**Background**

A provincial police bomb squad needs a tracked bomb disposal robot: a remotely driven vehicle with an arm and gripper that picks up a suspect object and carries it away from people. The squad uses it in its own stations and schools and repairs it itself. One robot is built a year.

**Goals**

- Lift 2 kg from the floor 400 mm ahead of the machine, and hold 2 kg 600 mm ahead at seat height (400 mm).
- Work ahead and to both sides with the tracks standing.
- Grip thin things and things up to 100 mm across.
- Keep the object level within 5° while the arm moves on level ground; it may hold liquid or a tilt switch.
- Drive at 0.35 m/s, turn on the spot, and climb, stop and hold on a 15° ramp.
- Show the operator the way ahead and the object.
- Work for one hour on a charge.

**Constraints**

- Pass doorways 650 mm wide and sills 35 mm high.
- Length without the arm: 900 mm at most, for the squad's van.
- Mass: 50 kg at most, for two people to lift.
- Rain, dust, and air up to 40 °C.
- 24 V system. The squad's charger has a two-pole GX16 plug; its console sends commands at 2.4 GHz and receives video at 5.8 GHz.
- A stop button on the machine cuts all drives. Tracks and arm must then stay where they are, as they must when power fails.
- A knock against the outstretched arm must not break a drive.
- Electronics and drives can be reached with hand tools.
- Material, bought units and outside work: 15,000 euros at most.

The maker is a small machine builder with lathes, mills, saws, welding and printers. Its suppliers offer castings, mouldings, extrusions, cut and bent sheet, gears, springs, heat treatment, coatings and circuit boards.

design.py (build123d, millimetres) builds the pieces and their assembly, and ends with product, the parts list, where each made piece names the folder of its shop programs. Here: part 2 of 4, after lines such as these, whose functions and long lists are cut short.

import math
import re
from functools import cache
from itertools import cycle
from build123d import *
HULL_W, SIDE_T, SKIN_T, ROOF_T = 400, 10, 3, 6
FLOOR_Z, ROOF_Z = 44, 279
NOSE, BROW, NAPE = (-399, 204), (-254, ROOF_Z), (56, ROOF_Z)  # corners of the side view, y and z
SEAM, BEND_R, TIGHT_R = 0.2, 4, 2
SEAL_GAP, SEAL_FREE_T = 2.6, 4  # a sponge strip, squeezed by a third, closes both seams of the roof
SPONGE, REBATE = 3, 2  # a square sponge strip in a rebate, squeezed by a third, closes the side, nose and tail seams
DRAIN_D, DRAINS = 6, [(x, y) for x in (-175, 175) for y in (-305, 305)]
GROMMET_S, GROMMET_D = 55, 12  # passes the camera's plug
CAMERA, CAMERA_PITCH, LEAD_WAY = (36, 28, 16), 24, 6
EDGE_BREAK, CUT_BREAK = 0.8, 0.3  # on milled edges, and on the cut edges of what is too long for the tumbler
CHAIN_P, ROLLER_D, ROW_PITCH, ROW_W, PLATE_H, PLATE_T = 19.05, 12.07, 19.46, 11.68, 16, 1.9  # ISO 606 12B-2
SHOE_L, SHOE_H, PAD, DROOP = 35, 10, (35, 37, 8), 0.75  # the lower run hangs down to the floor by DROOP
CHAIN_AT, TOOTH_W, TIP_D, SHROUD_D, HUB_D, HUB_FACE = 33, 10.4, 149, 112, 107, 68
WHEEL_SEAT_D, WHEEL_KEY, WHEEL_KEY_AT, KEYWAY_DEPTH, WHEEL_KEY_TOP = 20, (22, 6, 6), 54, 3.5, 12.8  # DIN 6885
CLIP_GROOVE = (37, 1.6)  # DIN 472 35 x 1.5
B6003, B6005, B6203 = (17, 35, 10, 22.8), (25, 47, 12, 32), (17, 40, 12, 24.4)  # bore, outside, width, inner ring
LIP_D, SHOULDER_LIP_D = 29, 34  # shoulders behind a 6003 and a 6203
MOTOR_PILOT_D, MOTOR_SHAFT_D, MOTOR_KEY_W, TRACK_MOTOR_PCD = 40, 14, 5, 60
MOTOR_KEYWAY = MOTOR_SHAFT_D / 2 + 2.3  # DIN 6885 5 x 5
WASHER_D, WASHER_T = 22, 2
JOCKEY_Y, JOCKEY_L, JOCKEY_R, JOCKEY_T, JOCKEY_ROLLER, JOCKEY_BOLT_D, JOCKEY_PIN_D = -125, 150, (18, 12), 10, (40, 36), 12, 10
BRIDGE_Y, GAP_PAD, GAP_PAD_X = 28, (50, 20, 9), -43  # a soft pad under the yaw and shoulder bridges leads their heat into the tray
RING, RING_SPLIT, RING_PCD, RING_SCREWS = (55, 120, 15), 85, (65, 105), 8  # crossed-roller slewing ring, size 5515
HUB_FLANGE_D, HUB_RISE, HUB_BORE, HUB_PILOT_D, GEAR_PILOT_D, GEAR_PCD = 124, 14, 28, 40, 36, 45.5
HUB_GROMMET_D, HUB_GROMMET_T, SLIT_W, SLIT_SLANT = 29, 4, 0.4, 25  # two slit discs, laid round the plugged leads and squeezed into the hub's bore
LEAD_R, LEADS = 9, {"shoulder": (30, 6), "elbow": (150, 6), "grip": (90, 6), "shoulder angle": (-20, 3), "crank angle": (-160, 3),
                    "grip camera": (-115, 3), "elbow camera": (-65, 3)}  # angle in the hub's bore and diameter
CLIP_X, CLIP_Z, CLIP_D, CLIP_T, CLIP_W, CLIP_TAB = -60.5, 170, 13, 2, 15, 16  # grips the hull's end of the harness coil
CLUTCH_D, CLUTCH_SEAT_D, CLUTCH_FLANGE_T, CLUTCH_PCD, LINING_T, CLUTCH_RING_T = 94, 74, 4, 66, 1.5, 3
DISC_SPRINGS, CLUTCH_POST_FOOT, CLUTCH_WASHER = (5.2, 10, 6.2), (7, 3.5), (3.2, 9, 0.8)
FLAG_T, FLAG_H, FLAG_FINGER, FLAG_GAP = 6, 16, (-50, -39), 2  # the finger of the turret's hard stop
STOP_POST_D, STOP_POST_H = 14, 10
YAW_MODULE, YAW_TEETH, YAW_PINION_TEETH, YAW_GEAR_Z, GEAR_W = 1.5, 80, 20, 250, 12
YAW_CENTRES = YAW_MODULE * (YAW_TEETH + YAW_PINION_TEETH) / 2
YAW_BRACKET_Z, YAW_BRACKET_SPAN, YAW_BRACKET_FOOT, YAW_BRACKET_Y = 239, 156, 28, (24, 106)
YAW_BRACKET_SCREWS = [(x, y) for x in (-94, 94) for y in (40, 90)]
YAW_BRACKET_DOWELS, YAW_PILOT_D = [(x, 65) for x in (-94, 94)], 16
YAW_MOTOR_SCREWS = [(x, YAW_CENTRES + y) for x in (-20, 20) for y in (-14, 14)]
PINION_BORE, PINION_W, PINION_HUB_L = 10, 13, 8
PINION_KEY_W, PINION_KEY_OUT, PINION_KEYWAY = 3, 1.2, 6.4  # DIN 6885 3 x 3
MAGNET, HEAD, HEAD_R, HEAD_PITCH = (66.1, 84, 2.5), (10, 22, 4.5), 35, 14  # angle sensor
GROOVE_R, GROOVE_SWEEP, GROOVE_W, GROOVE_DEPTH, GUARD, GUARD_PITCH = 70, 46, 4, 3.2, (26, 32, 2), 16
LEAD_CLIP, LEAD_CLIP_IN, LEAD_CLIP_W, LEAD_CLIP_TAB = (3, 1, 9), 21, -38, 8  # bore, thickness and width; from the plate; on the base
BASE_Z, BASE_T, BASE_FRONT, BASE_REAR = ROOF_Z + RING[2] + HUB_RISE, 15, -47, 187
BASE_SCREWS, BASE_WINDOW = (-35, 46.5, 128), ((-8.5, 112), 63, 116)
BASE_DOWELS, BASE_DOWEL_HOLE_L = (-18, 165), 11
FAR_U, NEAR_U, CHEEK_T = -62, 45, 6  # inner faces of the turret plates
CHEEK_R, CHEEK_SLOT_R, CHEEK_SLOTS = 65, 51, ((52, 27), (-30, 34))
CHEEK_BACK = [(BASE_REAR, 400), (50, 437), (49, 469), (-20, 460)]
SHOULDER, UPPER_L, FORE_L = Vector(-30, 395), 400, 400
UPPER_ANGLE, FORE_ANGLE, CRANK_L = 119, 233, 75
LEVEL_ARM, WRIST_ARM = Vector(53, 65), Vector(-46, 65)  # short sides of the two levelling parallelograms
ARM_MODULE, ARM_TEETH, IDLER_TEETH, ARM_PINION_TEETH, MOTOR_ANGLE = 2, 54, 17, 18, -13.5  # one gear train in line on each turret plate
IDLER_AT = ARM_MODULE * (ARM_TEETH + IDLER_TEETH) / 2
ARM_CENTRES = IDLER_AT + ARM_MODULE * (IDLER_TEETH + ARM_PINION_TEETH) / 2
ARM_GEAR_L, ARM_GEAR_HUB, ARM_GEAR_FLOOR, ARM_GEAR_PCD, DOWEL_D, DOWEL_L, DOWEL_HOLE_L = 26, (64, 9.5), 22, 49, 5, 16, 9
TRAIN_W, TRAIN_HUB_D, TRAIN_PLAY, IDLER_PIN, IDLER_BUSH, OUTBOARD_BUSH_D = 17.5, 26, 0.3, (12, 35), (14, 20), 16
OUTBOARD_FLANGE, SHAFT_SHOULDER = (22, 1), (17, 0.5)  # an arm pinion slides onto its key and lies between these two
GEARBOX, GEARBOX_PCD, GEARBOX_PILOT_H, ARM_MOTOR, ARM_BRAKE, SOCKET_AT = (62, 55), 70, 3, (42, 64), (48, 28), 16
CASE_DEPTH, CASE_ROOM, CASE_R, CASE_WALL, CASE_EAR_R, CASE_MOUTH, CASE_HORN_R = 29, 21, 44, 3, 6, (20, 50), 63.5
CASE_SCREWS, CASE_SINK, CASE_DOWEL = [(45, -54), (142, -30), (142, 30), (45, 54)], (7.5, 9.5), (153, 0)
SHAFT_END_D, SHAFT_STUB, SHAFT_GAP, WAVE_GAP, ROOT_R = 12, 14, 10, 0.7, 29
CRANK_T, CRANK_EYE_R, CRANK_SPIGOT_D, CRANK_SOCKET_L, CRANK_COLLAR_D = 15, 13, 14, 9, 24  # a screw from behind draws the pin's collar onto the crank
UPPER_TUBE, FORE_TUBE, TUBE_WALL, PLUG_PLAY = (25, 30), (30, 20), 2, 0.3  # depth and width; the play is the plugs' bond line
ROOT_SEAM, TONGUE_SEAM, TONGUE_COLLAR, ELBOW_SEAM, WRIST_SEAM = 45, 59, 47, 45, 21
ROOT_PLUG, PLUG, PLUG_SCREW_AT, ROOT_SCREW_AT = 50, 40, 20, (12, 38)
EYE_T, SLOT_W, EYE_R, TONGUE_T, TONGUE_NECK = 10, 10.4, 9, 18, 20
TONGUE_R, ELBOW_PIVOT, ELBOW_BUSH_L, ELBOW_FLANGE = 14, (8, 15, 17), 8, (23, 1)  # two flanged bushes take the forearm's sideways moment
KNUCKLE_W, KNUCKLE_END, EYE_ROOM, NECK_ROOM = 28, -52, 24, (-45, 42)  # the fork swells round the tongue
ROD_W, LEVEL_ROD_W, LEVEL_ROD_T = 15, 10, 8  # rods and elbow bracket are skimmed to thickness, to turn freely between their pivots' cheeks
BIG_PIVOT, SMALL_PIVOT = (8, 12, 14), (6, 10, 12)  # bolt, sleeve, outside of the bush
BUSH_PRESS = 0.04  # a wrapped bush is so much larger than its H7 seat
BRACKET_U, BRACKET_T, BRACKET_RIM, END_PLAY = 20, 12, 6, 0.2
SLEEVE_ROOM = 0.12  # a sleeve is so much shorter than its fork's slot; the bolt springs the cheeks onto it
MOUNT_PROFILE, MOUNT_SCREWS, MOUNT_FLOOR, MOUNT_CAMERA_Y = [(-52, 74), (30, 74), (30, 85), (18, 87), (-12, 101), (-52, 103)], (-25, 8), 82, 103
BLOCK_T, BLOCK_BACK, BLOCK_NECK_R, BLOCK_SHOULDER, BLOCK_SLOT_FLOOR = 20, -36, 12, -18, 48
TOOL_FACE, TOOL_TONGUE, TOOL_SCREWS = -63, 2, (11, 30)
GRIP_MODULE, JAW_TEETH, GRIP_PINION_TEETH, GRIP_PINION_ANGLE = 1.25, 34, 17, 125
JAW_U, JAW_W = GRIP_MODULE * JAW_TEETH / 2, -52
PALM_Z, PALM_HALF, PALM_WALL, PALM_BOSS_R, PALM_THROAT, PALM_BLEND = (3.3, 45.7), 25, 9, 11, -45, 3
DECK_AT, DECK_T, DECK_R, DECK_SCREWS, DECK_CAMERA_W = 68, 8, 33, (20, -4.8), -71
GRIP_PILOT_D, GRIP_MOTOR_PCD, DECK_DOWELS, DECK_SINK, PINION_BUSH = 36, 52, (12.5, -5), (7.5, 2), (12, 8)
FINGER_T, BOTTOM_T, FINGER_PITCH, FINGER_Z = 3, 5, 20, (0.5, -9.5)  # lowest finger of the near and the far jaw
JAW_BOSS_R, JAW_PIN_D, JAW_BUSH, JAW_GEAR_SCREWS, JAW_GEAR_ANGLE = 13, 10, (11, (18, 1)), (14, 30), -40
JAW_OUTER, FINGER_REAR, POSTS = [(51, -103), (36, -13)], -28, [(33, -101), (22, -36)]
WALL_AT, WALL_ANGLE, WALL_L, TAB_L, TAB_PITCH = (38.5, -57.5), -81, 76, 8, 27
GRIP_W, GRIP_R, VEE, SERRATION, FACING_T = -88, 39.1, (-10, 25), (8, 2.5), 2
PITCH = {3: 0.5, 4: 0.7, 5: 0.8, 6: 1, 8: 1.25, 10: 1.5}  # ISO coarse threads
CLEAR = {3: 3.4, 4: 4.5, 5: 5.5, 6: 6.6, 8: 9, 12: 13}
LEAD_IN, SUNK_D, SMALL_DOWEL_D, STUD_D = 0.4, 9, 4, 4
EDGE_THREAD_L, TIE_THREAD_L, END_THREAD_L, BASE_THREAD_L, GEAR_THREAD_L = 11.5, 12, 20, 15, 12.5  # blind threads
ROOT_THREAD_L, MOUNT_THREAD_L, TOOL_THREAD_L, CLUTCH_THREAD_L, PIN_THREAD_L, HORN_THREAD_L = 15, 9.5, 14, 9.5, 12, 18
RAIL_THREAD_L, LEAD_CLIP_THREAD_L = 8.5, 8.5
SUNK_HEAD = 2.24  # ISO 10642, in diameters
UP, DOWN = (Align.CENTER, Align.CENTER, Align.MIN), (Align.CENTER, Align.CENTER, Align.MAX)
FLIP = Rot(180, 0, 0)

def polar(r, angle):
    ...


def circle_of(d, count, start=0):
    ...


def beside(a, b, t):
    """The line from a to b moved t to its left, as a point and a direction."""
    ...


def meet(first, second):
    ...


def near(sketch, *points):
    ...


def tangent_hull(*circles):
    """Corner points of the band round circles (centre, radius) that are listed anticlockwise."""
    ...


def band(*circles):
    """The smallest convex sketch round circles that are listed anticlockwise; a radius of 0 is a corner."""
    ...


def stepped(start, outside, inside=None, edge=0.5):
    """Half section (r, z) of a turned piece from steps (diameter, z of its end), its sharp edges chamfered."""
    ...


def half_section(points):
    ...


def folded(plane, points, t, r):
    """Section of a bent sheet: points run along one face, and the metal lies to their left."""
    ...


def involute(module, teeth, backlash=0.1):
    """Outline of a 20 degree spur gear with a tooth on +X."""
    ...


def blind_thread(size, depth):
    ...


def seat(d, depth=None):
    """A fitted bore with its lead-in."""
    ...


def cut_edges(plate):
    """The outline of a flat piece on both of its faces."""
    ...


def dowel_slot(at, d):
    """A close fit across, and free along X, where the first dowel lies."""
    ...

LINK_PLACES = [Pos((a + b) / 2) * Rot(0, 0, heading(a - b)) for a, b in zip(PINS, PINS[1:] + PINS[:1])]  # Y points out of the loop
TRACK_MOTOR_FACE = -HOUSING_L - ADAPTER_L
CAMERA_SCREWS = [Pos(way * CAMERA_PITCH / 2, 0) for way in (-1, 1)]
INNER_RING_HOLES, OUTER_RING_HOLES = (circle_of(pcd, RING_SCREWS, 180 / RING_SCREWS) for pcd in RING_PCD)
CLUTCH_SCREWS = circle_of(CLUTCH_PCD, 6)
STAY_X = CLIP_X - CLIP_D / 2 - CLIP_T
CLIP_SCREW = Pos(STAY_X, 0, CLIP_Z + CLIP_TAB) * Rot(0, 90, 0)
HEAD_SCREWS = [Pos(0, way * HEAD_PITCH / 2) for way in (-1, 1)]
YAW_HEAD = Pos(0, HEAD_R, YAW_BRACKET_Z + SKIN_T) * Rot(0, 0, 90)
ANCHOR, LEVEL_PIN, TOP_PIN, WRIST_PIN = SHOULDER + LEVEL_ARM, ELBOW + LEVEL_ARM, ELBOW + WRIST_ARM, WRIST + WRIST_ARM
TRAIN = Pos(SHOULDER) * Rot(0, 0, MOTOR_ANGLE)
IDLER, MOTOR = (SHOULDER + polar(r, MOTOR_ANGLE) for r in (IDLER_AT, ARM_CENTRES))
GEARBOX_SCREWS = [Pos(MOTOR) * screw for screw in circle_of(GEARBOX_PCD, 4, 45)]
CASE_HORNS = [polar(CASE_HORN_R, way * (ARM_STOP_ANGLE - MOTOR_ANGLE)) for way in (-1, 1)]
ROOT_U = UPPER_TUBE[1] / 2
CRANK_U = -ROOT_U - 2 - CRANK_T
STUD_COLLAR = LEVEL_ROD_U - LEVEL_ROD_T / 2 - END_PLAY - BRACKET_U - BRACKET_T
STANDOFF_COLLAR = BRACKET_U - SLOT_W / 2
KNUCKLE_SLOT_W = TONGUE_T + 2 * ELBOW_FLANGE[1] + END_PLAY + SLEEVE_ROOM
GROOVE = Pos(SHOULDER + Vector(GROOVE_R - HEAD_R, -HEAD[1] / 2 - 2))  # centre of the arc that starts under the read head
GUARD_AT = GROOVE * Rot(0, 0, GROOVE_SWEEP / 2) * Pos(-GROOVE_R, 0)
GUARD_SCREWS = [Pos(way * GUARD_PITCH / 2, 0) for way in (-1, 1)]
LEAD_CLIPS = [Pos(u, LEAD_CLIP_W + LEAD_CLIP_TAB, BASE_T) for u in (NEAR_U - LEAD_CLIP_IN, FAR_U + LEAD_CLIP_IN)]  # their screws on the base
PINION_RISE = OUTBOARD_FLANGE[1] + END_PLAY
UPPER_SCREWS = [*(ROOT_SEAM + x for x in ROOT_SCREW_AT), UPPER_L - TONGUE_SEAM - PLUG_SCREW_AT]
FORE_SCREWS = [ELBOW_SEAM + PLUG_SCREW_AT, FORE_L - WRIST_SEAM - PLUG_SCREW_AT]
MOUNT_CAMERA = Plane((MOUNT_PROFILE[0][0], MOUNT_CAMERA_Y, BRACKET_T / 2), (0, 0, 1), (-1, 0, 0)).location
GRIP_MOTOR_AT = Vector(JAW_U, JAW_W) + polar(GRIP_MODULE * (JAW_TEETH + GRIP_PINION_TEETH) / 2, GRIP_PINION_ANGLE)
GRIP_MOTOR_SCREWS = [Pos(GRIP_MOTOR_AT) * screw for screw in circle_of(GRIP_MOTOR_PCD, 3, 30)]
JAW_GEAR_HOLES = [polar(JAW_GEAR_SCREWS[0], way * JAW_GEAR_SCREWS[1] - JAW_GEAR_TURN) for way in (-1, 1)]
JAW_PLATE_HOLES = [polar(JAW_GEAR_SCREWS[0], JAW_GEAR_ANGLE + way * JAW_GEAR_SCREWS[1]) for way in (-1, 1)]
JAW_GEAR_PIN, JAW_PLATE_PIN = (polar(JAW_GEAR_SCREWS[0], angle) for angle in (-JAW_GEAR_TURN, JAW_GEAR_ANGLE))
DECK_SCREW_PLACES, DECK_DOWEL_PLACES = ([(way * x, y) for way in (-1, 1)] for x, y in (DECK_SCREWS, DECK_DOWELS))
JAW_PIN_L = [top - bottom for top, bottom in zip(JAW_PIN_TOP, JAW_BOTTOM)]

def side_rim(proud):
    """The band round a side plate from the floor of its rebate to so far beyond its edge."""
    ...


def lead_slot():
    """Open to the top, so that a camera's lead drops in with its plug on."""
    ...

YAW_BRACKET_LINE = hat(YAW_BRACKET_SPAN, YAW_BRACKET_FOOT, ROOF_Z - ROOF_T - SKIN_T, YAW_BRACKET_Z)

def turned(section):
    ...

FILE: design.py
def make_track_pad():
    """The rubber block that the chain's maker vulcanises onto each shoe."""
    with BuildPart() as pad:
        with BuildSketch():
            RectangleRounded(PAD[0], PAD[1], 2)
        extrude(amount=PAD[2])
    return pad.part


def make_track_chain():
    """Duplex roller chain with a U-shoe on every outer link; the plates between the rows are one"""
    inside = (ROW_PITCH + ROW_W) / 2
    with BuildPart() as inner:
        for z, t in ((-inside - PLATE_T, PLATE_T), ((ROW_W - ROW_PITCH) / 2, ROW_PITCH - ROW_W), (inside, PLATE_T)):
            with BuildSketch(Plane.XY.offset(z)):
                SlotCenterToCenter(CHAIN_P, PLATE_H)
            extrude(amount=t)
        with GridLocations(CHAIN_P, 0, 2, 1):
            Cylinder(ROLLER_D / 2, 2 * inside)
    with BuildPart() as outer:
        with BuildSketch() as shoe:
            Polygon((-SHOE_L / 2, -7), (SHOE_L / 2, -7), (SHOE_L / 2, SHOE_H), (-SHOE_L / 2, SHOE_H), align=None)
            fillet(shoe.vertices().group_by(Axis.Y)[0], 7)
        extrude(amount=inside + PLATE_T + 1.2, both=True)
        with Locations((0, SHOE_H - 1.2)):
            Box(2 * SHOE_L, 2 * PLATE_H, 2 * (inside + PLATE_T), align=(Align.CENTER, Align.MAX, Align.CENTER), mode=Mode.SUBTRACT)
        for way in (-1, 1):
            with BuildSketch(Plane.XY.offset(way * (inside + PLATE_T + 1.2))):
                Rectangle(CHAIN_P, 8)
                with GridLocations(CHAIN_P, 0, 2, 1):
                    Circle(6.3)
            extrude(amount=way * 1.5)
            with Locations(*[(x * CHAIN_P / 2, 0, way * 20.5) for x in (-1, 1)]):
                Cylinder(5.72 / 2, 1.6)
    with BuildPart() as chain:
        add([place * (inner.part if k % 2 else outer.part) for k, place in enumerate(LINK_PLACES)])
    return chain.part


# ================================================================ turret
GEAR_TOP = YAW_GEAR_Z + GEAR_W - ROOF_Z - RING[2]
YAW_HUB = stepped(GEAR_TOP - 10, [(GEAR_PILOT_D - 0.04, GEAR_TOP), (RING[0] - 1, -RING[2]), (RING[0] - 0.03, 0), (RING_SPLIT - 7, 1),
                                  (HUB_FLANGE_D, HUB_RISE), (HUB_PILOT_D - 0.04, HUB_RISE + BASE_T)], [(HUB_BORE, HUB_RISE + BASE_T)])
YAW_GEAR = stepped(0, [(YAW_MODULE * (YAW_TEETH + 2), GEAR_W)], [(CLUTCH_D + 2, CLUTCH_FLANGE_T + LINING_T), (CLUTCH_SEAT_D, GEAR_W)])
CLUTCH_HUB = stepped(-2, [(MAGNET[0] - 0.1, 0), (CLUTCH_D, CLUTCH_FLANGE_T), (CLUTCH_SEAT_D - 0.06, GEAR_W)], [(GEAR_PILOT_D, GEAR_W)])


def pinion_blank(module, teeth, hub_d):
    return stepped(0, [(module * (teeth + 2), PINION_W), (hub_d, PINION_W + PINION_HUB_L)], [(PINION_BORE, PINION_W + PINION_HUB_L)], 0.3)


YAW_PINION_BLANK, GRIP_PINION_BLANK = pinion_blank(YAW_MODULE, YAW_PINION_TEETH, 20), pinion_blank(GRIP_MODULE, GRIP_PINION_TEETH, 17.5)
SET_SCREW = Pos(0, PINION_BORE / 2, PINION_W + PINION_HUB_L / 2) * Rot(-90, 0, 0)


def make_yaw_hub():
    with BuildPart() as hub:
        revolve(half_section(YAW_HUB), Axis.Z)
        with Locations(*INNER_RING_HOLES):
            Hole(CLEAR[5] / 2)
        with Locations(*[Pos(0, 0, GEAR_TOP) * hole for hole in circle_of(GEAR_PCD, 6, 30)]):
            blind_thread(4, GEAR_THREAD_L)
    return hub.part


def make_hub_grommet():
    with BuildPart() as grommet:
        Cylinder(HUB_GROMMET_D / 2, HUB_GROMMET_T, align=UP)
        for angle, d in LEADS.values():
            with Locations(Pos(polar(LEAD_R, angle)) * Rot(0, 0, angle + SLIT_SLANT)):
                Hole(d / 2)
                Box(LEAD_R, SLIT_W, 3 * HUB_GROMMET_T, align=(Align.MIN, Align.CENTER, Align.CENTER), mode=Mode.SUBTRACT)
    return grommet.part


def spur_gear(blank, module, teeth):
    with BuildPart(mode=Mode.PRIVATE) as gear:
        revolve(half_section(blank), Axis.Z)
        extrude(involute(module, teeth), max(z for _, z in blank) + 1, both=True, mode=Mode.INTERSECT)
    return gear.part


def make_yaw_gear():
    return spur_gear(YAW_GEAR, YAW_MODULE, YAW_TEETH)


def make_clutch_hub():
    """Carries the yaw gear and the angle sensor's ring, so the angle stays true when the gear slips."""
    with BuildPart() as hub:
        revolve(half_section(CLUTCH_HUB), Axis.Z)
        with Locations(*circle_of(GEAR_PCD, 6, 30)):
            Hole(CLEAR[4] / 2)
        with Locations(*[Pos(0, 0, GEAR_W) * screw for screw in CLUTCH_SCREWS]):
            blind_thread(3, CLUTCH_THREAD_L)
    return hub.part


def make_clutch_ring():
    with BuildPart() as plate:
        Cylinder(CLUTCH_D / 2, CLUTCH_RING_T, align=UP)
        Hole(RING[0] / 2)
        with Locations(*CLUTCH_SCREWS):
            Hole(CLUTCH_POST_FOOT[0] / 2 + 0.15)
    return plate.part


CLUTCH_POST_L = LINING_T + CLUTCH_RING_T + DISC_SPRINGS[2]
CLUTCH_POST = stepped(0, [CLUTCH_POST_FOOT, (DISC_SPRINGS[0] - 0.2, CLUTCH_POST_L)], [(CLUTCH_WASHER[0], CLUTCH_POST_L)], 0.2)


def make_clutch_post():
    """Its foot drives the clutch ring, its stem guides the disc springs, and its length sets their force."""
    return turned(CLUTCH_POST)


def pinion(blank, module, teeth):
    with BuildPart() as gear:
        add(spur_gear(blank, module, teeth))
        Box(PINION_KEYWAY, PINION_KEY_W, 4 * PINION_W, align=(Align.MIN, Align.CENTER, Align.CENTER), mode=Mode.SUBTRACT)
        with Locations(SET_SCREW * Pos(0, 0, 4)):
            Hole(4 / 2, 6)
    return gear.part


def make_yaw_pinion():
    return pinion(YAW_PINION_BLANK, YAW_MODULE, YAW_PINION_TEETH)


def make_yaw_bracket():
    with BuildPart() as bracket:
        extrude(folded(Plane.XZ.offset(-YAW_BRACKET_Y[0]), YAW_BRACKET_LINE, SKIN_T, BEND_R), YAW_BRACKET_Y[1] - YAW_BRACKET_Y[0], dir=(0, 1, 0))
        for holes, d in ((YAW_BRACKET_SCREWS, CLEAR[5]), (YAW_MOTOR_SCREWS, CLEAR[4]), ([YAW_HEAD * s for s in HEAD_SCREWS], 3),
                         (YAW_BRACKET_DOWELS[:1], DOWEL_D + 0.02), ([(0, YAW_CENTRES)], YAW_PILOT_D + 0.02)):
            with Locations(*holes):
                Hole(d / 2, 2 * ROOF_Z)
        extrude(dowel_slot(YAW_BRACKET_DOWELS[1], DOWEL_D), ROOF_Z, mode=Mode.SUBTRACT)
    return bracket.part


def base_edge_holes(ws):
    return [Pos(u, w, BASE_T / 2) * Rot(0, way * 90, 0) for way, u in ((1, NEAR_U), (-1, FAR_U)) for w in ws]


def make_turret_base():
    with BuildPart() as base:
        with BuildSketch():
            Polygon((FAR_U, BASE_FRONT), (NEAR_U, BASE_FRONT), (NEAR_U, BASE_REAR), (FAR_U, BASE_REAR), align=None)
            with Locations(BASE_WINDOW[0]):
                RectangleRounded(*BASE_WINDOW[1:], 12, mode=Mode.SUBTRACT)
        extrude(amount=BASE_T)
        with Locations(FLIP):
            seat(HUB_PILOT_D)
        with Locations(*INNER_RING_HOLES):
            Hole(CLEAR[5] / 2)
        with Locations(*base_edge_holes(BASE_SCREWS)):
            blind_thread(6, BASE_THREAD_L)
        with Locations(*base_edge_holes(BASE_DOWELS)):
            Hole(DOWEL_D / 2 - 0.01, BASE_DOWEL_HOLE_L)
        with Locations(*LEAD_CLIPS):
            blind_thread(3, LEAD_CLIP_THREAD_L)
    return base.part


PLATE_SCREWS, PLATE_DOWELS = ([Vector(w, BASE_Z + BASE_T / 2) for w in ws] for ws in (BASE_SCREWS, BASE_DOWELS))
SENSOR_THREADS = [Pos(SHOULDER - Vector(HEAD_R, 0)) * hole for hole in HEAD_SCREWS] + [GUARD_AT * hole for hole in GUARD_SCREWS]
GROOVE_LINE = Edge.make_circle(GROOVE_R, Plane(GROOVE), 180, 180 + GROOVE_SWEEP)
CASE_THREADS = [TRAIN * Pos(*screw) for screw in CASE_SCREWS]
PLATE_FITS = [([SHOULDER], SHAFT_END_D), ([IDLER], IDLER_PIN[0] - 0.02), ([TRAIN * Pos(*CASE_DOWEL)], DOWEL_D - 0.02)]


def make_turret_plate():
    foot = (BASE_FRONT - 3, BASE_Z)
    with BuildPart() as plate:
        with BuildSketch() as outline:
            Polygon(foot, (BASE_REAR, BASE_Z), *CHEEK_BACK[:3], tangent_hull((CHEEK_BACK[2], 0), (SHOULDER, CHEEK_R))[0],
                    tangent_hull((SHOULDER, CHEEK_R), (foot, 0))[0], align=None)
            with Locations(SHOULDER):
                Circle(CHEEK_R)
            fillet(near(outline, CHEEK_BACK[0], CHEEK_BACK[2]), 20)
            fillet(near(outline, CHEEK_BACK[1]), 8)
            for start, sweep in CHEEK_SLOTS:
                SlotArc(Edge.make_circle(CHEEK_SLOT_R, Plane(SHOULDER), start, start + sweep), 7, mode=Mode.SUBTRACT)
        extrude(amount=CHEEK_T)
        for holes, d in (*PLATE_FITS, ([MOTOR], MOTOR_PILOT_D), ([ANCHOR], SMALL_PIVOT[0] + 0.1), (GEARBOX_SCREWS, CLEAR[5]), (PLATE_SCREWS, CLEAR[6]),
                         (PLATE_DOWELS[:1], DOWEL_D + 0.02), (SENSOR_THREADS, 3), (CASE_THREADS, 4)):
            with Locations(*holes):
                Hole(d / 2)
        extrude(dowel_slot(PLATE_DOWELS[1], DOWEL_D), CHEEK_T, mode=Mode.SUBTRACT)
        with BuildSketch():
            SlotArc(GROOVE_LINE, GROOVE_W)
        extrude(amount=GROOVE_DEPTH, mode=Mode.SUBTRACT)
    return plate.part


def make_far_turret_plate():
    with BuildPart() as plate:
        mirror(make_turret_plate(), Plane.XY.offset(CHEEK_T / 2))
    return plate.part


def make_lead_guard():
    with BuildPart() as guard:
        with BuildSketch():
            RectangleRounded(GUARD[0], GUARD[1], 4)
        extrude(amount=GUARD[2])
        with Locations(*[Pos(0, 0, GUARD[2]) * screw for screw in GUARD_SCREWS]):
            CounterSinkHole(CLEAR[3] / 2, SUNK_HEAD * 3 / 2, counter_sink_angle=90)
    return guard.part


def make_yaw_flag():
    (front, rear), low, high = FLAG_FINGER, PLATE_SCREWS[0].Y - FLAG_H / 2, PLATE_SCREWS[0].Y + FLAG_H / 2
    end, tip = BASE_SCREWS[1] + FLAG_H / 2, ROOF_Z + FLAG_GAP
    with BuildPart() as flag:
        with BuildSketch() as outline:
            Polygon((front, tip), (rear, tip), (rear, low), (end, low), (end, high), (front, high), align=None)
            fillet(outline.vertices(), 3)
        extrude(amount=FLAG_T)
        with Locations(*PLATE_SCREWS[:2]):
            Hole(CLEAR[6] / 2)
    return flag.part


STOP_POST = stepped(0, [(STOP_POST_D, STOP_POST_H)], [(CLEAR[6], STOP_POST_H)])


def make_stop_post():
    return turned(STOP_POST)


def case_room():
    return band(((CASE_MOUTH[0], 0), CASE_MOUTH[1]), ((ARM_CENTRES, 0), CASE_R - CASE_WALL))


def make_gear_case():
    """Covers both meshes of a train, and carries the other ends of the idler's pin and the gearbox's shaft; z = 0 is the turret plate."""
    drum = ((ARM_CENTRES, 0), CASE_R)
    ears = [(ear, CASE_EAR_R) for ear in (CASE_SCREWS[1], CASE_DOWEL, CASE_SCREWS[2])]
    with BuildPart() as case:
        with BuildSketch():
            add(band((CASE_HORNS[0], CASE_EAR_R), drum, *ears, drum, (CASE_HORNS[1], CASE_EAR_R)))
            Circle(ARM_MODULE * (ARM_TEETH + 2) / 2 + 1, mode=Mode.SUBTRACT)
        extrude(amount=CASE_DEPTH)
        extrude(case_room(), CASE_ROOM, mode=Mode.SUBTRACT)
        with Locations(Pos(IDLER_AT, 0, CASE_ROOM) * FLIP):
            seat(IDLER_PIN[0] + 0.02)
        with Locations(Pos(ARM_CENTRES, 0, CASE_ROOM) * FLIP):
            seat(OUTBOARD_BUSH_D)
        with Locations(CASE_DOWEL):
            Hole(DOWEL_D / 2 + 0.01, BASE_DOWEL_HOLE_L)
        with Locations((0, 0, CASE_DEPTH)):
            with Locations(*CASE_SCREWS):
                CounterBoreHole(CLEAR[4] / 2, CASE_SINK[0] / 2, CASE_SINK[1])
            with Locations(*CASE_HORNS):
                blind_thread(6, HORN_THREAD_L)
    return case.part


SHAFT_START = FAR_U - CHEEK_T + 0.3
SHOULDER_SHAFT = stepped(SHAFT_START, [(SHAFT_END_D - 0.02, FAR_U), (B6203[0], NEAR_U - 0.2), (SHAFT_END_D - 0.02, NEAR_U + CHEEK_T + SHAFT_STUB)])
THIN_GAP = SHAFT_GAP - WAVE_GAP  # a wave washer at the near plate takes up the stack's tolerances
GEAR_BEARING_AT = NEAR_U - ROOT_U - SHAFT_GAP - B6203[2]
CRANK_BEARING_U = CRANK_U - GEAR_BEARING_AT + THIN_GAP
ROOT_BEARING_U = CRANK_BEARING_U + B6203[2] + SHAFT_GAP
LONG_GAP = ROOT_U + GEAR_BEARING_AT - ROOT_BEARING_U - B6203[2]
THIN_SPACER, SHORT_SPACER, LONG_SPACER = (stepped(0, [(WASHER_D, gap)], [(B6203[0] + 0.2, gap)], 0.3) for gap in (THIN_GAP, SHAFT_GAP, LONG_GAP))
ARM_GEAR = stepped(0, [ARM_GEAR_HUB, (ARM_MODULE * (ARM_TEETH + 2), ARM_GEAR_L)],
                   [(B6203[1], GEAR_BEARING_AT + B6203[2]), (SHOULDER_LIP_D, ARM_GEAR_FLOOR), (MAGNET[1] + 0.1, ARM_GEAR_L)])
IDLER_L, ARM_PINION_L = CASE_ROOM - 2 * TRAIN_PLAY, CASE_ROOM + CHEEK_T - GEARBOX_PILOT_H - SHAFT_SHOULDER[1] - PINION_RISE
IDLER_GEAR, ARM_PINION = (stepped(0, [(ARM_MODULE * (teeth + 2), TRAIN_W), (TRAIN_HUB_D, length)], [(bore, length)])
                          for teeth, length, bore in ((IDLER_TEETH, IDLER_L, IDLER_BUSH[0]), (ARM_PINION_TEETH, ARM_PINION_L, MOTOR_SHAFT_D)))
CRANK_COLLAR = -SLOT_W / 2 - CRANK_U - CRANK_T
CRANK_PIN_END = -CRANK_COLLAR - CRANK_SOCKET_L + 0.5
CRANK_STUD = stepped(CRANK_PIN_END, [(CRANK_SPIGOT_D - 0.02, -CRANK_COLLAR), (CRANK_COLLAR_D, -2), (2 * EYE_R, 0), (SMALL_PIVOT[1] - 0.04, SLOT_W)])


def make_shoulder_shaft():
    with BuildPart() as shaft:
        revolve(half_section(SHOULDER_SHAFT), Axis.Z)
        with Locations((0, 0, SHAFT_START)):
            blind_thread(8, END_THREAD_L)
    return shaft.part


def make_short_spacer():
    return turned(SHORT_SPACER)


def make_long_spacer():
    return turned(LONG_SPACER)


def make_thin_spacer():
    return turned(THIN_SPACER)


def make_arm_gear():
    with BuildPart() as gear:
        add(spur_gear(ARM_GEAR, ARM_MODULE, ARM_TEETH))
        with Locations(*circle_of(ARM_GEAR_PCD, 4, 45)):
            Hole(CLEAR[5] / 2)
        with Locations(*circle_of(ARM_GEAR_PCD, 2, 90)):
            Hole(DOWEL_D / 2 + 0.01, DOWEL_HOLE_L)
    return gear.part


def make_idler_gear():
    return spur_gear(IDLER_GEAR, ARM_MODULE, IDLER_TEETH)


def make_arm_pinion():
    with BuildPart() as gear:
        add(spur_gear(ARM_PINION, ARM_MODULE, ARM_PINION_TEETH))
        Box(MOTOR_KEYWAY, MOTOR_KEY_W, 3 * ARM_PINION_L, align=(Align.MIN, Align.CENTER, Align.CENTER), mode=Mode.SUBTRACT)
    return gear.part


def make_crank():
    with BuildPart() as crank:
        extrude(band(((0, 0), ROOT_R + 1), ((CRANK_L, 0), CRANK_EYE_R)), CRANK_T)
        with Locations(FLIP):
            seat(B6203[1], CRANK_BEARING_U + B6203[2] - CRANK_U)
        Hole(SHOULDER_LIP_D / 2)
        with Locations(*circle_of(ARM_GEAR_PCD, 4, 45)):
            Hole(5 / 2)
        with Locations(*circle_of(ARM_GEAR_PCD, 2, 90)):
            Hole(DOWEL_D / 2 - 0.01, DOWEL_HOLE_L)
        with Locations((CRANK_L, 0, CRANK_T)):
            seat(CRANK_SPIGOT_D, CRANK_SOCKET_L)
        with Locations(Pos(CRANK_L, 0) * FLIP):
            CounterSinkHole(CLEAR[8] / 2, SUNK_HEAD * 8 / 2, counter_sink_angle=90)
    return crank.part


def make_crank_pin():
    with BuildPart() as pin:
        revolve(half_section(CRANK_STUD), Axis.Z)
        with Locations((0, 0, SLOT_W)):
            blind_thread(6, PIN_THREAD_L)
        with Locations(Pos(0, 0, CRANK_PIN_END) * FLIP):
            blind_thread(8, PIN_THREAD_L)
    return pin.part


# ================================================================ arm
def plug_size(tube):
    return [size - 2 * TUBE_WALL - PLUG_PLAY for size in tube]


def plug(seam, length, tube, screws):
    """The end of a fitting that goes into a tube, with its lead-in and its cross threads."""
    with BuildPart(mode=Mode.PRIVATE) as end:
        with BuildSketch(Plane.YZ.offset(seam)):
            Rectangle(*plug_size(tube))
        extrude(amount=length)
        chamfer(end.faces().sort_by(Axis.X)[-1 if length > 0 else 0].edges(), 0.8)
        with Locations(*[Pos(seam + math.copysign(x, length), 0) * Rot(90, 0, 0) for x in screws]):
            Hole(5 / 2)
    return end.part

def make_arm_root():
    with BuildPart() as root:
        with BuildSketch() as outline:
            Circle(ROOT_R)
            Rectangle(ROOT_SEAM, UPPER_TUBE[0], align=(Align.MIN, Align.CENTER))
            fillet(outline.vertices().filter_by_position(Axis.X, 1, ROOT_R), 12)
        extrude(amount=ROOT_U, both=True)
        add(plug(ROOT_SEAM, ROOT_PLUG, UPPER_TUBE, ROOT_SCREW_AT))
        with Locations((0, 0, ROOT_U)):
            Hole(SHOULDER_LIP_D / 2)
            seat(B6203[1], ROOT_U - ROOT_BEARING_U)
            with Locations(*circle_of(ARM_GEAR_PCD, 4, 45)):
                blind_thread(5, ROOT_THREAD_L)
            with Locations(*circle_of(ARM_GEAR_PCD, 2, 90)):
                Hole(DOWEL_D / 2 - 0.01, DOWEL_HOLE_L)
    return root.part


def arm_tube(size, start, end, screws):
    with BuildPart() as tube:
        with BuildSketch(Plane.YZ.offset(start)):
            Rectangle(*size)
            Rectangle(size[0] - 2 * TUBE_WALL, size[1] - 2 * TUBE_WALL, mode=Mode.SUBTRACT)
        extrude(amount=end - start)
        with Locations(*[Pos(x, 0) * Rot(90, 0, 0) for x in screws]):
            Hole(CLEAR[5] / 2)
    return tube.part


def make_upper_arm_tube():
    return arm_tube(UPPER_TUBE, ROOT_SEAM, UPPER_L - TONGUE_SEAM, UPPER_SCREWS)


def make_forearm_tube():
    return arm_tube(FORE_TUBE, ELBOW_SEAM, FORE_L - WRIST_SEAM, FORE_SCREWS)


def make_elbow_tongue():
    blend, neck = 6, TONGUE_NECK / 2
    run = math.sqrt(blend**2 - (neck + blend - UPPER_TUBE[0] / 2) ** 2)
    with BuildPart() as tongue:
        with BuildSketch() as outline:
            with BuildLine():
                for way in (-1, 1):
                    RadiusArc((-TONGUE_COLLAR, way * UPPER_TUBE[0] / 2), (run - TONGUE_COLLAR, way * neck), -way * blend)
                    Line((run - TONGUE_COLLAR, way * neck), (0, way * neck))
                Line((0, -neck), (0, neck))
                Line((-TONGUE_COLLAR, -UPPER_TUBE[0] / 2), (-TONGUE_COLLAR, UPPER_TUBE[0] / 2))
            make_face()
            Circle(TONGUE_R)
            fillet(near(outline, (-TONGUE_R, neck), (-TONGUE_R, -neck)), 2 * blend)
        extrude(amount=TONGUE_T / 2, both=True)
        with Locations((-TONGUE_SEAM, 0)):
            Box(TONGUE_SEAM - TONGUE_COLLAR, *UPPER_TUBE, align=(Align.MIN, Align.CENTER, Align.CENTER))
        add(plug(-TONGUE_SEAM, -PLUG, UPPER_TUBE, [PLUG_SCREW_AT]))
        with Locations(Pos(0, 0, TONGUE_T / 2), FLIP * Pos(0, 0, TONGUE_T / 2)):
            seat(ELBOW_PIVOT[2])
    return tongue.part


ELBOW_SLOT_END, WRIST_SLOT_END = ELBOW_SEAM - 7, 7 - WRIST_SEAM  # centres of the slots' round ends
KNUCKLE_RISE = (KNUCKLE_W - FORE_TUBE[1]) / 2


def knuckle_room(start, end):
    with BuildSketch(mode=Mode.PRIVATE) as room:
        with Locations((start, 0)):
            RectangleRounded(end - start, KNUCKLE_SLOT_W, 5.5, align=(Align.MIN, Align.CENTER))
    return room.sketch


def make_elbow_fork():
    half = FORE_TUBE[0] / 2
    with BuildPart() as fork:
        extrude(band(((-CRANK_L, 0), EYE_R + 1), ((0, -half), 0), ((ELBOW_SEAM, -half), 0), ((ELBOW_SEAM, half), 0), ((0, half), 0)), KNUCKLE_W / 2, both=True)
        with BuildSketch(Plane.XZ) as plan:
            with Locations((KNUCKLE_END, 0)):
                Rectangle(ELBOW_SEAM - KNUCKLE_END, KNUCKLE_W, align=(Align.MIN, Align.CENTER))
                chamfer(plan.vertices(), KNUCKLE_RISE)
                Rectangle(CRANK_L, FORE_TUBE[1], align=(Align.MAX, Align.CENTER))
        extrude(amount=half, both=True, mode=Mode.INTERSECT)
        add(plug(ELBOW_SEAM, PLUG, FORE_TUBE, [PLUG_SCREW_AT]))
        with BuildSketch(Plane.XZ):
            SlotCenterPoint((-CRANK_L, 0), (ELBOW_SLOT_END, 0), SLOT_W)
            add(knuckle_room(-EYE_ROOM, EYE_ROOM))
        extrude(amount=half, both=True, mode=Mode.SUBTRACT)
        extrude(Plane.XZ * knuckle_room(*NECK_ROOM), half, dir=(0, 1, 0), mode=Mode.SUBTRACT)  # the tongue's neck swings in the inner half only
        Hole(ELBOW_PIVOT[0] / 2 + 0.05)
        with Locations((-CRANK_L, 0)):
            Hole(SMALL_PIVOT[0] / 2 + 0.05)
    return fork.part


def make_wrist_fork():
    half = FORE_TUBE[0] / 2
    with BuildPart() as fork:
        with BuildSketch():
            Circle(half)
            Rectangle(WRIST_SEAM, 2 * half, align=(Align.MAX, Align.CENTER))
        extrude(amount=FORE_TUBE[1] / 2, both=True)
        add(plug(-WRIST_SEAM, -PLUG, FORE_TUBE, [PLUG_SCREW_AT]))
        with BuildSketch(Plane.XZ):
            SlotCenterPoint((half, 0), (WRIST_SLOT_END, 0), SLOT_W)
        extrude(amount=half, both=True, mode=Mode.SUBTRACT)
        Hole(BIG_PIVOT[0] / 2 + 0.05)
    return fork.part


def rod(width, thickness):
    with BuildPart() as link:
        with BuildSketch() as outline:
            Rectangle(UPPER_L, width, align=(Align.MIN, Align.CENTER))
            with Locations((0, 0), (UPPER_L, 0)):
                Circle(EYE_R)
            fillet([v for v in outline.vertices() if abs(abs(v.Y) - width / 2) < 0.01], 15)
        extrude(amount=thickness / 2, both=True)
        chamfer(cut_edges(link), CUT_BREAK)
        with Locations((0, 0, thickness / 2), (UPPER_L, 0, thickness / 2)):
            seat(SMALL_PIVOT[2])
    return link.part


def make_arm_rod():
    return rod(ROD_W, EYE_T)


def make_level_rod():
    return rod(LEVEL_ROD_W, LEVEL_ROD_T)


MOUNT_THREADS = [Pos(x, LEVEL_ARM.Y + EYE_R, BRACKET_T / 2) * Rot(-90, 0, 0) for x in MOUNT_SCREWS]


def make_elbow_bracket():
    corners = [Vector(), LEVEL_ARM, WRIST_ARM]
    lines = [beside(a, b, BRACKET_RIM) for a, b in zip(corners, corners[1:] + corners[:1])]
    with BuildPart() as bracket:
        extrude(band((corners[0], EYE_R + 2), (corners[1], EYE_R), (corners[2], EYE_R)), BRACKET_T)
        with BuildSketch() as window:
            Polygon(*map(meet, lines, lines[1:] + lines[:1]), align=None)
            fillet(window.vertices(), 4)
        extrude(amount=BRACKET_T, mode=Mode.SUBTRACT)
        with Locations((0, 0, BRACKET_T)):
            seat(BIG_PIVOT[2])
        for corner, d in ((LEVEL_ARM, SMALL_PIVOT[0]), (WRIST_ARM, SMALL_PIVOT[0] + 0.1)):
            with Locations(corner):
                Hole(d / 2)
        with Locations(*MOUNT_THREADS):
            blind_thread(3, MOUNT_THREAD_L)
    return bracket.part


def sleeve(pivot, journal, collar=0, collar_d=18):
    """A pivot's journal, which its bolt clamps; the collar lies below z = 0."""
    return stepped(-collar, [(collar_d, 0)] * bool(collar) + [(pivot[1] - 0.04, journal)], [(pivot[0] + 0.1, journal)], 0.3)


# These three slide into slots that are masked for the coat
ELBOW_SLEEVE, BIG_SLEEVE, SMALL_SLEEVE = (sleeve(pivot, slot - SLEEVE_ROOM) for pivot, slot in ((ELBOW_PIVOT, KNUCKLE_SLOT_W), (BIG_PIVOT, SLOT_W), (SMALL_PIVOT, SLOT_W)))
ROD_STANDOFF = sleeve(SMALL_PIVOT, SLOT_W, STANDOFF_COLLAR)
LEVEL_STUD = sleeve(SMALL_PIVOT, LEVEL_ROD_T + 2 * END_PLAY, STUD_COLLAR, 16)
BRACKET_STUD = sleeve(BIG_PIVOT, BRACKET_T + 2 * END_PLAY, BRACKET_U - END_PLAY - KNUCKLE_W / 2)


def make_elbow_sleeve():
    return turned(ELBOW_SLEEVE)


def make_big_sleeve():
    return turned(BIG_SLEEVE)


def make_small_sleeve():
    return turned(SMALL_SLEEVE)


def make_rod_standoff():
    return turned(ROD_STANDOFF)


def make_level_stud():
    return turned(LEVEL_STUD)


def make_bracket_stud():
    return turned(BRACKET_STUD)


def make_camera_mount():
    with BuildPart() as mount:
        with BuildSketch():
            Polygon(*MOUNT_PROFILE, align=None)
        extrude(amount=BRACKET_T)
        with BuildSketch(Plane(MOUNT_CAMERA)):
            RectangleRounded(CAMERA[0] - 2, CAMERA[1] - 4, 5)
        extrude(amount=-4)
        with Locations(*[MOUNT_CAMERA * screw for screw in CAMERA_SCREWS]):
            Hole(CLEAR[3] / 2, 5)
        with Locations(MOUNT_CAMERA):
            Hole(LEAD_WAY / 2, 45)  # channel for the camera's lead
        extrude(MOUNT_CAMERA * lead_slot(), -4, mode=Mode.SUBTRACT)
        with Locations(*[Pos(x, MOUNT_CAMERA_Y, BRACKET_T / 2) * Rot(-90, 0, 0) for x in MOUNT_SCREWS]):
            CounterBoreHole(CLEAR[3] / 2, 3.5, MOUNT_CAMERA_Y - MOUNT_FLOOR)
    return mount.part


# ================================================================ wrist and gripper
BLOCK_FRONT, BLOCK_TOP = TOOL_FACE - TOOL_TONGUE, WRIST_ARM.Y + EYE_R + 1


def make_wrist_block():
    with BuildPart() as block:
        with BuildSketch() as outline:
            Polygon((BLOCK_FRONT, -BLOCK_NECK_R), (0, -BLOCK_NECK_R), (0, BLOCK_NECK_R), (BLOCK_BACK, BLOCK_NECK_R),
                    (BLOCK_BACK, BLOCK_TOP), (BLOCK_FRONT, BLOCK_TOP), align=None)
            fillet(near(outline, (BLOCK_BACK, BLOCK_NECK_R)), 20)
            fillet(near(outline, (BLOCK_BACK, BLOCK_TOP)), EYE_R + 1)
            Circle(BLOCK_NECK_R)
        extrude(amount=BLOCK_T / 2, both=True)
        with Locations(*[(BLOCK_SHOULDER, 0, way * (BLOCK_T + EYE_T) / 2) for way in (-1, 1)]):
            Box(40, 40, BLOCK_T, align=(Align.MIN, Align.CENTER, Align.CENTER), mode=Mode.SUBTRACT)
        with Locations((WRIST_ARM.X, BLOCK_SLOT_FLOOR)):
            Box(60, 40, SLOT_W, align=(Align.CENTER, Align.MIN, Align.CENTER), mode=Mode.SUBTRACT)
        with Locations((0, 0, EYE_T / 2)):
            seat(BIG_PIVOT[2])
        with Locations(WRIST_ARM):
            Hole(SMALL_PIVOT[0] / 2 + 0.05)
        with Locations(*[Pos(BLOCK_FRONT, y) * Rot(0, 90, 0) for y in TOOL_SCREWS]):
            blind_thread(5, TOOL_THREAD_L)
    return block.part


def make_palm():
    with BuildPart() as palm:
        with BuildSketch(Plane.XY.offset(PALM_Z[0])) as outline:
            add(band(((-JAW_U, JAW_W), PALM_BOSS_R), ((JAW_U, JAW_W), PALM_BOSS_R), *[((x * PALM_HALF, y), 0) for x, y in ((1, -PALM_WALL), (-1, -PALM_WALL))]))
            Rectangle(2 * PALM_HALF, PALM_WALL, align=(Align.CENTER, Align.MAX))
            with Locations((0, PALM_THROAT)):
                RectangleRounded(2 * (JAW_U - PALM_BOSS_R), 40, 5.5, align=(Align.CENTER, Align.MAX), mode=Mode.SUBTRACT)
        extrude(amount=PALM_Z[1] - PALM_Z[0])
        with Locations((0, 0, PALM_Z[1])):
            Box(2 * PALM_HALF, PALM_WALL, DECK_AT - PALM_Z[1], align=(Align.CENTER, Align.MAX, Align.MIN))
        fillet(palm.edges().filter_by(Axis.Z).group_by(Axis.Y)[-1], PALM_BLEND)
        chamfer(palm.faces().sort_by(Axis.Z)[0].edges(), EDGE_BREAK)
        Box(BLOCK_T + 0.1, 2 * TOOL_TONGUE, 3 * DECK_AT, mode=Mode.SUBTRACT)  # the wrist block locates in this slot
        with Locations(*[Pos(way * JAW_U, JAW_W, z) * turn for way in (-1, 1) for z, turn in zip(PALM_Z, (FLIP, Pos()))]):
            seat(SMALL_PIVOT[2])
        with Locations(*[Pos(0, 0, z) * Rot(90, 0, 0) for z in TOOL_SCREWS]):
            Hole(CLEAR[5] / 2)
        with Locations(*[Pos(x, y, PALM_Z[0]) * FLIP for x, y in DECK_SCREW_PLACES]):
            CounterBoreHole(CLEAR[4] / 2, DECK_SINK[0] / 2, DECK_SINK[1])
        with Locations(*[(x, y, DECK_AT) for x, y in DECK_DOWEL_PLACES]):
            Hole(SMALL_DOWEL_D / 2 - 0.01, DOWEL_HOLE_L)
        with Locations(Pos(GRIP_MOTOR_AT) * Pos(0, 0, PALM_Z[1])):
            seat(PINION_BUSH[0], PINION_BUSH[1] + 0.6)  # carries the end of the pinion's shaft
    return palm.part


def make_motor_deck():
    with BuildPart() as deck:
        with BuildSketch():
            add(band(((0, DECK_CAMERA_W), 8), (GRIP_MOTOR_AT, DECK_R), ((PALM_HALF, 7), 0), ((-PALM_HALF, 7), 0), (GRIP_MOTOR_AT, DECK_R)))
            with Locations((0, 2)):
                Rectangle(4 * DECK_R, 20, align=(Align.CENTER, Align.MIN), mode=Mode.SUBTRACT)
                Rectangle(BLOCK_T + 1, 2 * (TOOL_TONGUE + 2.5), mode=Mode.SUBTRACT)
        extrude(amount=DECK_T)
        for holes, d in (([GRIP_MOTOR_AT], GRIP_PILOT_D + 0.2), (DECK_SCREW_PLACES, 4), ([(0, DECK_CAMERA_W)], CLEAR[3]), (DECK_DOWEL_PLACES[:1], SMALL_DOWEL_D + 0.02)):
            with Locations(*holes):
                Hole(d / 2)
        extrude(dowel_slot(DECK_DOWEL_PLACES[1], SMALL_DOWEL_D), DECK_T, mode=Mode.SUBTRACT)
        with Locations(*[screw * FLIP for screw in GRIP_MOTOR_SCREWS]):
            CounterSinkHole(CLEAR[4] / 2, SUNK_D / 2, counter_sink_angle=90)
    return deck.part


def grip_edge(sunk=0):
    """A serrated vee round the grip centre, from the fingertip back toward the pivot, sunk so far into the finger."""
    pitch, depth = SERRATION
    flank = lambda angle, s, back: Vector(-JAW_U, GRIP_W) + polar(GRIP_R + sunk + back, angle) + polar(s, angle + 90)
    front = [flank(VEE[0], k * pitch / 2, depth * (k % 2)) for k in range(-14, 3)]
    rear = [flank(VEE[1], k * pitch / 2, depth * (k % 2)) for k in range(-2, 9)]
    return [flank(VEE[0], -7.5 * pitch, 0), *front, *rear]


def finger_outline():
    """The steel behind a finger's facing, from the fingertip back to the pivot's boss."""
    edge = grip_edge(FACING_T)
    outer, inner = tangent_hull((JAW_OUTER[1], 0), ((0, 0), JAW_BOSS_R))[0], tangent_hull(((0, 0), JAW_BOSS_R), (edge[-1], 0))[0]
    with BuildSketch(mode=Mode.PRIVATE) as outline:
        Polygon(edge[0], edge[0] + polar(2, VEE[0]), *JAW_OUTER, outer, inner, *edge[:0:-1], align=None)
        Circle(JAW_BOSS_R)
        fillet(near(outline, *JAW_OUTER), 6)
    return outline.sketch


WALL = Pos(*WALL_AT) * Rot(0, 0, WALL_ANGLE)
TABS = [Pos(k * TAB_PITCH, 0) for k in (-1, 0, 1)]


def jaw_plate(thickness, slot_play, holes):
    with BuildPart() as plate:
        with BuildSketch():
            add(finger_outline())
            with Locations(*[WALL * tab for tab in TABS]):
                Rectangle(TAB_L + slot_play, FINGER_T + slot_play, mode=Mode.SUBTRACT)
        extrude(amount=thickness / 2, both=True)
        Hole(JAW_PIN_D / 2)
        for places, d in holes:
            with Locations(*places):
                Hole(d / 2)
    return plate.part


def make_jaw_top_plate():
    return jaw_plate(FINGER_T, 0.3, [(POSTS + JAW_PLATE_HOLES, CLEAR[4]), ([JAW_PLATE_PIN], SMALL_DOWEL_D)])


def make_jaw_bottom_plate():
    return jaw_plate(BOTTOM_T, 0.6, [(POSTS, 4)])


def make_finger():
    with BuildPart() as finger:
        with BuildSketch():
            add(finger_outline())
            with Locations(WALL * Pos(0, -FINGER_T / 2 - 0.3)):
                Rectangle(300, 50, align=(Align.CENTER, Align.MIN), mode=Mode.SUBTRACT)
            with Locations((0, FINGER_REAR)):
                Rectangle(200, 100, align=(Align.CENTER, Align.MIN), mode=Mode.SUBTRACT)
        extrude(amount=FINGER_T / 2, both=True)
        with Locations(*POSTS):
            Hole(CLEAR[4] / 2)
    return finger.part


def make_finger_facing():
    """Rubber bonded to a finger's gripping edge, which is masked for the coat."""
    with BuildPart() as facing:
        with BuildSketch():
            Polygon(*grip_edge(FACING_T), *grip_edge()[::-1], align=None)
        extrude(amount=FINGER_T / 2, both=True)
    return facing.part


def make_jaw_wall():
    with BuildPart() as wall:
        with BuildSketch():
            Rectangle(WALL_L, 3 * FINGER_PITCH - FINGER_T)
            with Locations(*TABS):
                Rectangle(TAB_L, 3 * FINGER_PITCH + FINGER_T)
        extrude(amount=FINGER_T / 2, both=True)
    return wall.part


FINGER_SPACER = stepped(0, [(8, FINGER_PITCH - FINGER_T)], [(4.3, FINGER_PITCH - FINGER_T)], 0.3)
JAW_SPACER_L = FINGER_Z[0] - FINGER_Z[1]
JAW_SPACER = stepped(0, [(20, JAW_SPACER_L)], [(JAW_PIN_D + 0.2, JAW_SPACER_L)])
JAW_GEAR = stepped(0, [(GRIP_MODULE * (JAW_TEETH + 2), GEAR_W)], [(JAW_PIN_D, GEAR_W)], 0.3)
NEAR_JAW_PIN, FAR_JAW_PIN = (stepped(-length, [(JAW_PIN_D - 0.03, 0), (16, 2.5)]) for length in JAW_PIN_L)


def make_finger_spacer():
    return turned(FINGER_SPACER)


def make_jaw_spacer():
    return turned(JAW_SPACER)


def make_jaw_gear():
    with BuildPart() as gear:
        revolve(half_section(JAW_GEAR), Axis.Z)
        extrude(involute(GRIP_MODULE, JAW_TEETH), GEAR_W, mode=Mode.INTERSECT)
        with Locations(*JAW_GEAR_HOLES):
            Hole(4 / 2)
        with Locations(JAW_GEAR_PIN):
            Hole(SMALL_DOWEL_D / 2)
    return gear.part


def make_grip_pinion():
    return pinion(GRIP_PINION_BLANK, GRIP_MODULE, GRIP_PINION_TEETH)


def jaw_pin(section, length):
    with BuildPart() as pin:
        revolve(half_section(section), Axis.Z)
        with Locations((0, 0, -length)):
            blind_thread(6, PIN_THREAD_L)
    return pin.part


def make_near_jaw_pin():
    return jaw_pin(NEAR_JAW_PIN, JAW_PIN_L[0])


def make_far_jaw_pin():
    return jaw_pin(FAR_JAW_PIN, JAW_PIN_L[1])


# ================================================================ standard parts
@cache
def cap_screw(d, length):
    with BuildPart() as screw:
        Cylinder(d / 2, length, align=DOWN)
        Cylinder({3: 5.5, 4: 7, 5: 8.5, 6: 10}[d] / 2, d, align=UP)
        with BuildSketch(Plane.XY.offset(d)):
            RegularPolygon({3: 2.5, 4: 3, 5: 4, 6: 5}[d] / 2, 6, major_radius=False)
        extrude(amount=-0.55 * d, mode=Mode.SUBTRACT)
    return screw.part


@cache
def button_screw(d, length):
    head, key = {3: (5.7, 2), 4: (7.6, 2.5), 5: (9.5, 3), 6: (10.5, 4), 8: (14, 5)}[d]
    with BuildPart() as screw:
        with BuildSketch(Plane.XZ):
            with BuildLine():
                Polyline((0.6 * key, 0.55 * d), (0, 0.55 * d), (0, -length), (d / 2, -length), (d / 2, 0), (head / 2, 0), (head / 2, 0.08 * d))
                RadiusArc((0.6 * key, 0.55 * d), (head / 2, 0.08 * d), 0.6 * head)
            make_face()
        revolve(axis=Axis.Z)
        with BuildSketch(Plane.XY.offset(0.55 * d)):
            RegularPolygon(key / 2, 6, major_radius=False)
        extrude(amount=-0.33 * d, mode=Mode.SUBTRACT)
    return screw.part


def hex_screw(d, length, flats, height):
    with BuildPart() as screw:
        Cylinder(d / 2, length, align=DOWN)
        with BuildSketch():
            RegularPolygon(flats / 2, 6, major_radius=False)
        extrude(amount=height)
    return screw.part


def sunk_screw(d, length):
    with BuildPart() as screw:
        revolve(half_section([(0, -length), (d / 2, -length), (d / 2, (1 - SUNK_HEAD) * d / 2), (SUNK_HEAD * d / 2, 0), (0, 0)]), Axis.Z)
        with BuildSketch():
            RegularPolygon((d + 1) / 4, 6, major_radius=False)
        extrude(amount=-0.4 * d, mode=Mode.SUBTRACT)
    return screw.part


def set_screw(d, length):
    with BuildPart() as screw:
        Cylinder(d / 2, length, align=DOWN)
        with BuildSketch():
            RegularPolygon(d / 4, 6, major_radius=False)
        extrude(amount=-d / 2, mode=Mode.SUBTRACT)
    return screw.part


def nut(d, flats, height, collar=0):
    with BuildPart() as body:
        with BuildSketch():
            RegularPolygon(flats / 2, 6, major_radius=False)
        extrude(amount=height)
        if collar:
            Cylinder(0.46 * flats, height + collar, align=UP)
        Hole(d / 2)
    return body.part


def ring(bore, outside, length):
    with BuildPart() as body:
        Cylinder(outside / 2, length, align=UP)
        if bore:
            Hole(bore / 2)
    return body.part


def bush(bore, outside, length):
    return ring(bore, outside + BUSH_PRESS, length)


def inner_ring(bearing):
    return ring(bearing[0], bearing[3], bearing[2])


def outer_ring(bearing):
    return ring(bearing[3] + 0.4, bearing[1], bearing[2])


def make_circlip():
    with BuildPart() as clip:
        with BuildSketch():
            Circle(CLIP_GROOVE[0] / 2)
            with Locations((0, -0.6)):
                Circle(15.6, mode=Mode.SUBTRACT)
            with Locations((-3.5, -15), (3.5, -15)):
                Circle(2.4)
                Circle(1.1, mode=Mode.SUBTRACT)
            Rectangle(2, 20, align=(Align.CENTER, Align.MAX), mode=Mode.SUBTRACT)
        extrude(amount=1.5)
    return clip.part


def make_wheel_key():
    with BuildPart() as key:
        with BuildSketch(Plane.YZ):
            SlotOverall(WHEEL_KEY[0], WHEEL_KEY[1], rotation=90)
        extrude(amount=WHEEL_KEY[2])
    return key.part


def flanged_bush(bore, outside, length, flange):
    """The flange stands on z = 0, the length lies below."""
    return turned(stepped(-length, [(outside + BUSH_PRESS, 0), flange], [(bore, flange[1])], 0.2))


def make_grommet():
    return turned(stepped(-SKIN_T - 1.5, [(GROMMET_D + 3, -SKIN_T), (GROMMET_D, 0), (GROMMET_D + 3, 1.5)], [(3, 1.5)]))


def make_gap_pad():
    with BuildPart() as pad:
        Box(*GAP_PAD, align=UP)
    return pad.part


def make_roof_seal():
    with BuildPart() as strip:
        Box(HULL_W, SEAL_FREE_T, ROOF_T, align=(Align.CENTER, Align.MIN, Align.MAX))
    return strip.part


def make_side_seal():
    with BuildPart() as strip:
        extrude(side_rim(SPONGE - REBATE), SPONGE)
        with Locations(*[(y, ROOF_Z - ROOF_T) for y in (BROW[0] - SEAL_GAP, NAPE[0])]):
            Box(SEAL_GAP, ROOF_T, SPONGE, align=Align.MIN, mode=Mode.SUBTRACT)  # the roof's seals press into it here
    return strip.part


def make_rail_seal():
    with BuildPart() as strip:
        Box(HULL_W - 2 * SIDE_T, SPONGE, SPONGE, align=(Align.CENTER, Align.MAX, Align.MIN))
    return strip.part


def make_drain_valve():
    """A grommet whose floor is slit into lips, which only open outward; the slit is closed as drawn."""
    return turned(stepped(-1.5, [(DRAIN_D + 4, 0), (DRAIN_D, SKIN_T), (DRAIN_D + 1.2, SKIN_T + 0.8)], [(0, -0.7), (DRAIN_D - 2.5, SKIN_T + 0.8)], 0.3))


def make_lead_clip():
    bore, t, width = LEAD_CLIP
    with BuildPart() as clip:
        with BuildSketch(Plane.YZ):
            with Locations((-LEAD_CLIP_TAB, 0)):
                Rectangle(LEAD_CLIP_TAB + width / 2, 2 * t, align=Align.MIN)
            with Locations((-LEAD_CLIP_TAB, bore / 2 + t)):
                Circle(bore / 2 + t)
                Circle(bore / 2, mode=Mode.SUBTRACT)
        extrude(amount=width / 2, both=True)
        Hole(CLEAR[3] / 2)
    return clip.part


def make_harness_clip():
    with BuildPart() as clip:
        with BuildSketch(Plane.XZ):
            with Locations((STAY_X, CLIP_Z)):
                Rectangle(CLIP_T, CLIP_TAB + 7, align=Align.MIN)
            with Locations((CLIP_X, CLIP_Z)):
                Circle(CLIP_D / 2 + CLIP_T)
                Circle(CLIP_D / 2, mode=Mode.SUBTRACT)
        extrude(amount=CLIP_W / 2, both=True)
        with Locations(CLIP_SCREW):
            Hole(CLEAR[5] / 2, 2 * CLIP_T)
    return clip.part


# ================================================================ bought units; z = 0 is the mounting face
def tapped(places, d, depth):
    """Female threads that start at places and run toward their -Z."""
    return [{"male": False, "d": d, "pitch": PITCH[d], "from": list(p.position), "to": list((p * Pos(0, 0, -depth)).position)} for p in places]


def from_below(places):
    return [p * FLIP for p in places]


def keyed_shaft(d, key_w, key_out, start, end, key_from, key_to):
    with BuildPart() as shaft:
        with Locations((0, 0, start)):
            Cylinder(d / 2, end - start, align=UP)
        with BuildSketch(Plane.YZ):
            with Locations((0, (key_from + key_to) / 2)):
                SlotOverall(key_to - key_from, key_w, rotation=90)
        extrude(amount=d / 2 + key_out)
    return shaft.part


TRACK_GEARBOX, TRACK_MOTOR, TRACK_BRAKE, TRACK_ENCODER = (70, 72), (63, 115), (56, 32), (44, 18)
MOTOR_END = TRACK_MOTOR_FACE - TRACK_GEARBOX[1] - TRACK_MOTOR[1]
ROLLER_AT = CHAIN_AT - JOCKEY_T - JOCKEY_ROLLER[1] / 2


def make_jockey_pin():
    end = ROLLER_AT + JOCKEY_ROLLER[1] + 0.2
    with BuildPart() as pin:
        revolve(half_section(stepped(1 - JOCKEY_T, [(JOCKEY_PIN_D, end), (15, end + 2)])), Axis.Z)
        with BuildSketch():
            RegularPolygon(16 / 2, 6, major_radius=False)
        extrude(amount=ROLLER_AT - 0.2)
    return pin.part


def make_jockey_roller():
    return turned(stepped(0, [JOCKEY_ROLLER], [(JOCKEY_PIN_D + 0.1, JOCKEY_ROLLER[1])], 1))


def make_track_gearbox():
    with BuildPart() as case:
        revolve(half_section(stepped(-TRACK_GEARBOX[1], [(TRACK_GEARBOX[0], 0), (MOTOR_PILOT_D, 3)], [(0, -20), (MOTOR_SHAFT_D + 0.1, 3)])), Axis.Z)
        with Locations(*circle_of(TRACK_MOTOR_PCD, 4, 45)):
            Hole(5 / 2, 12)
    return case.part
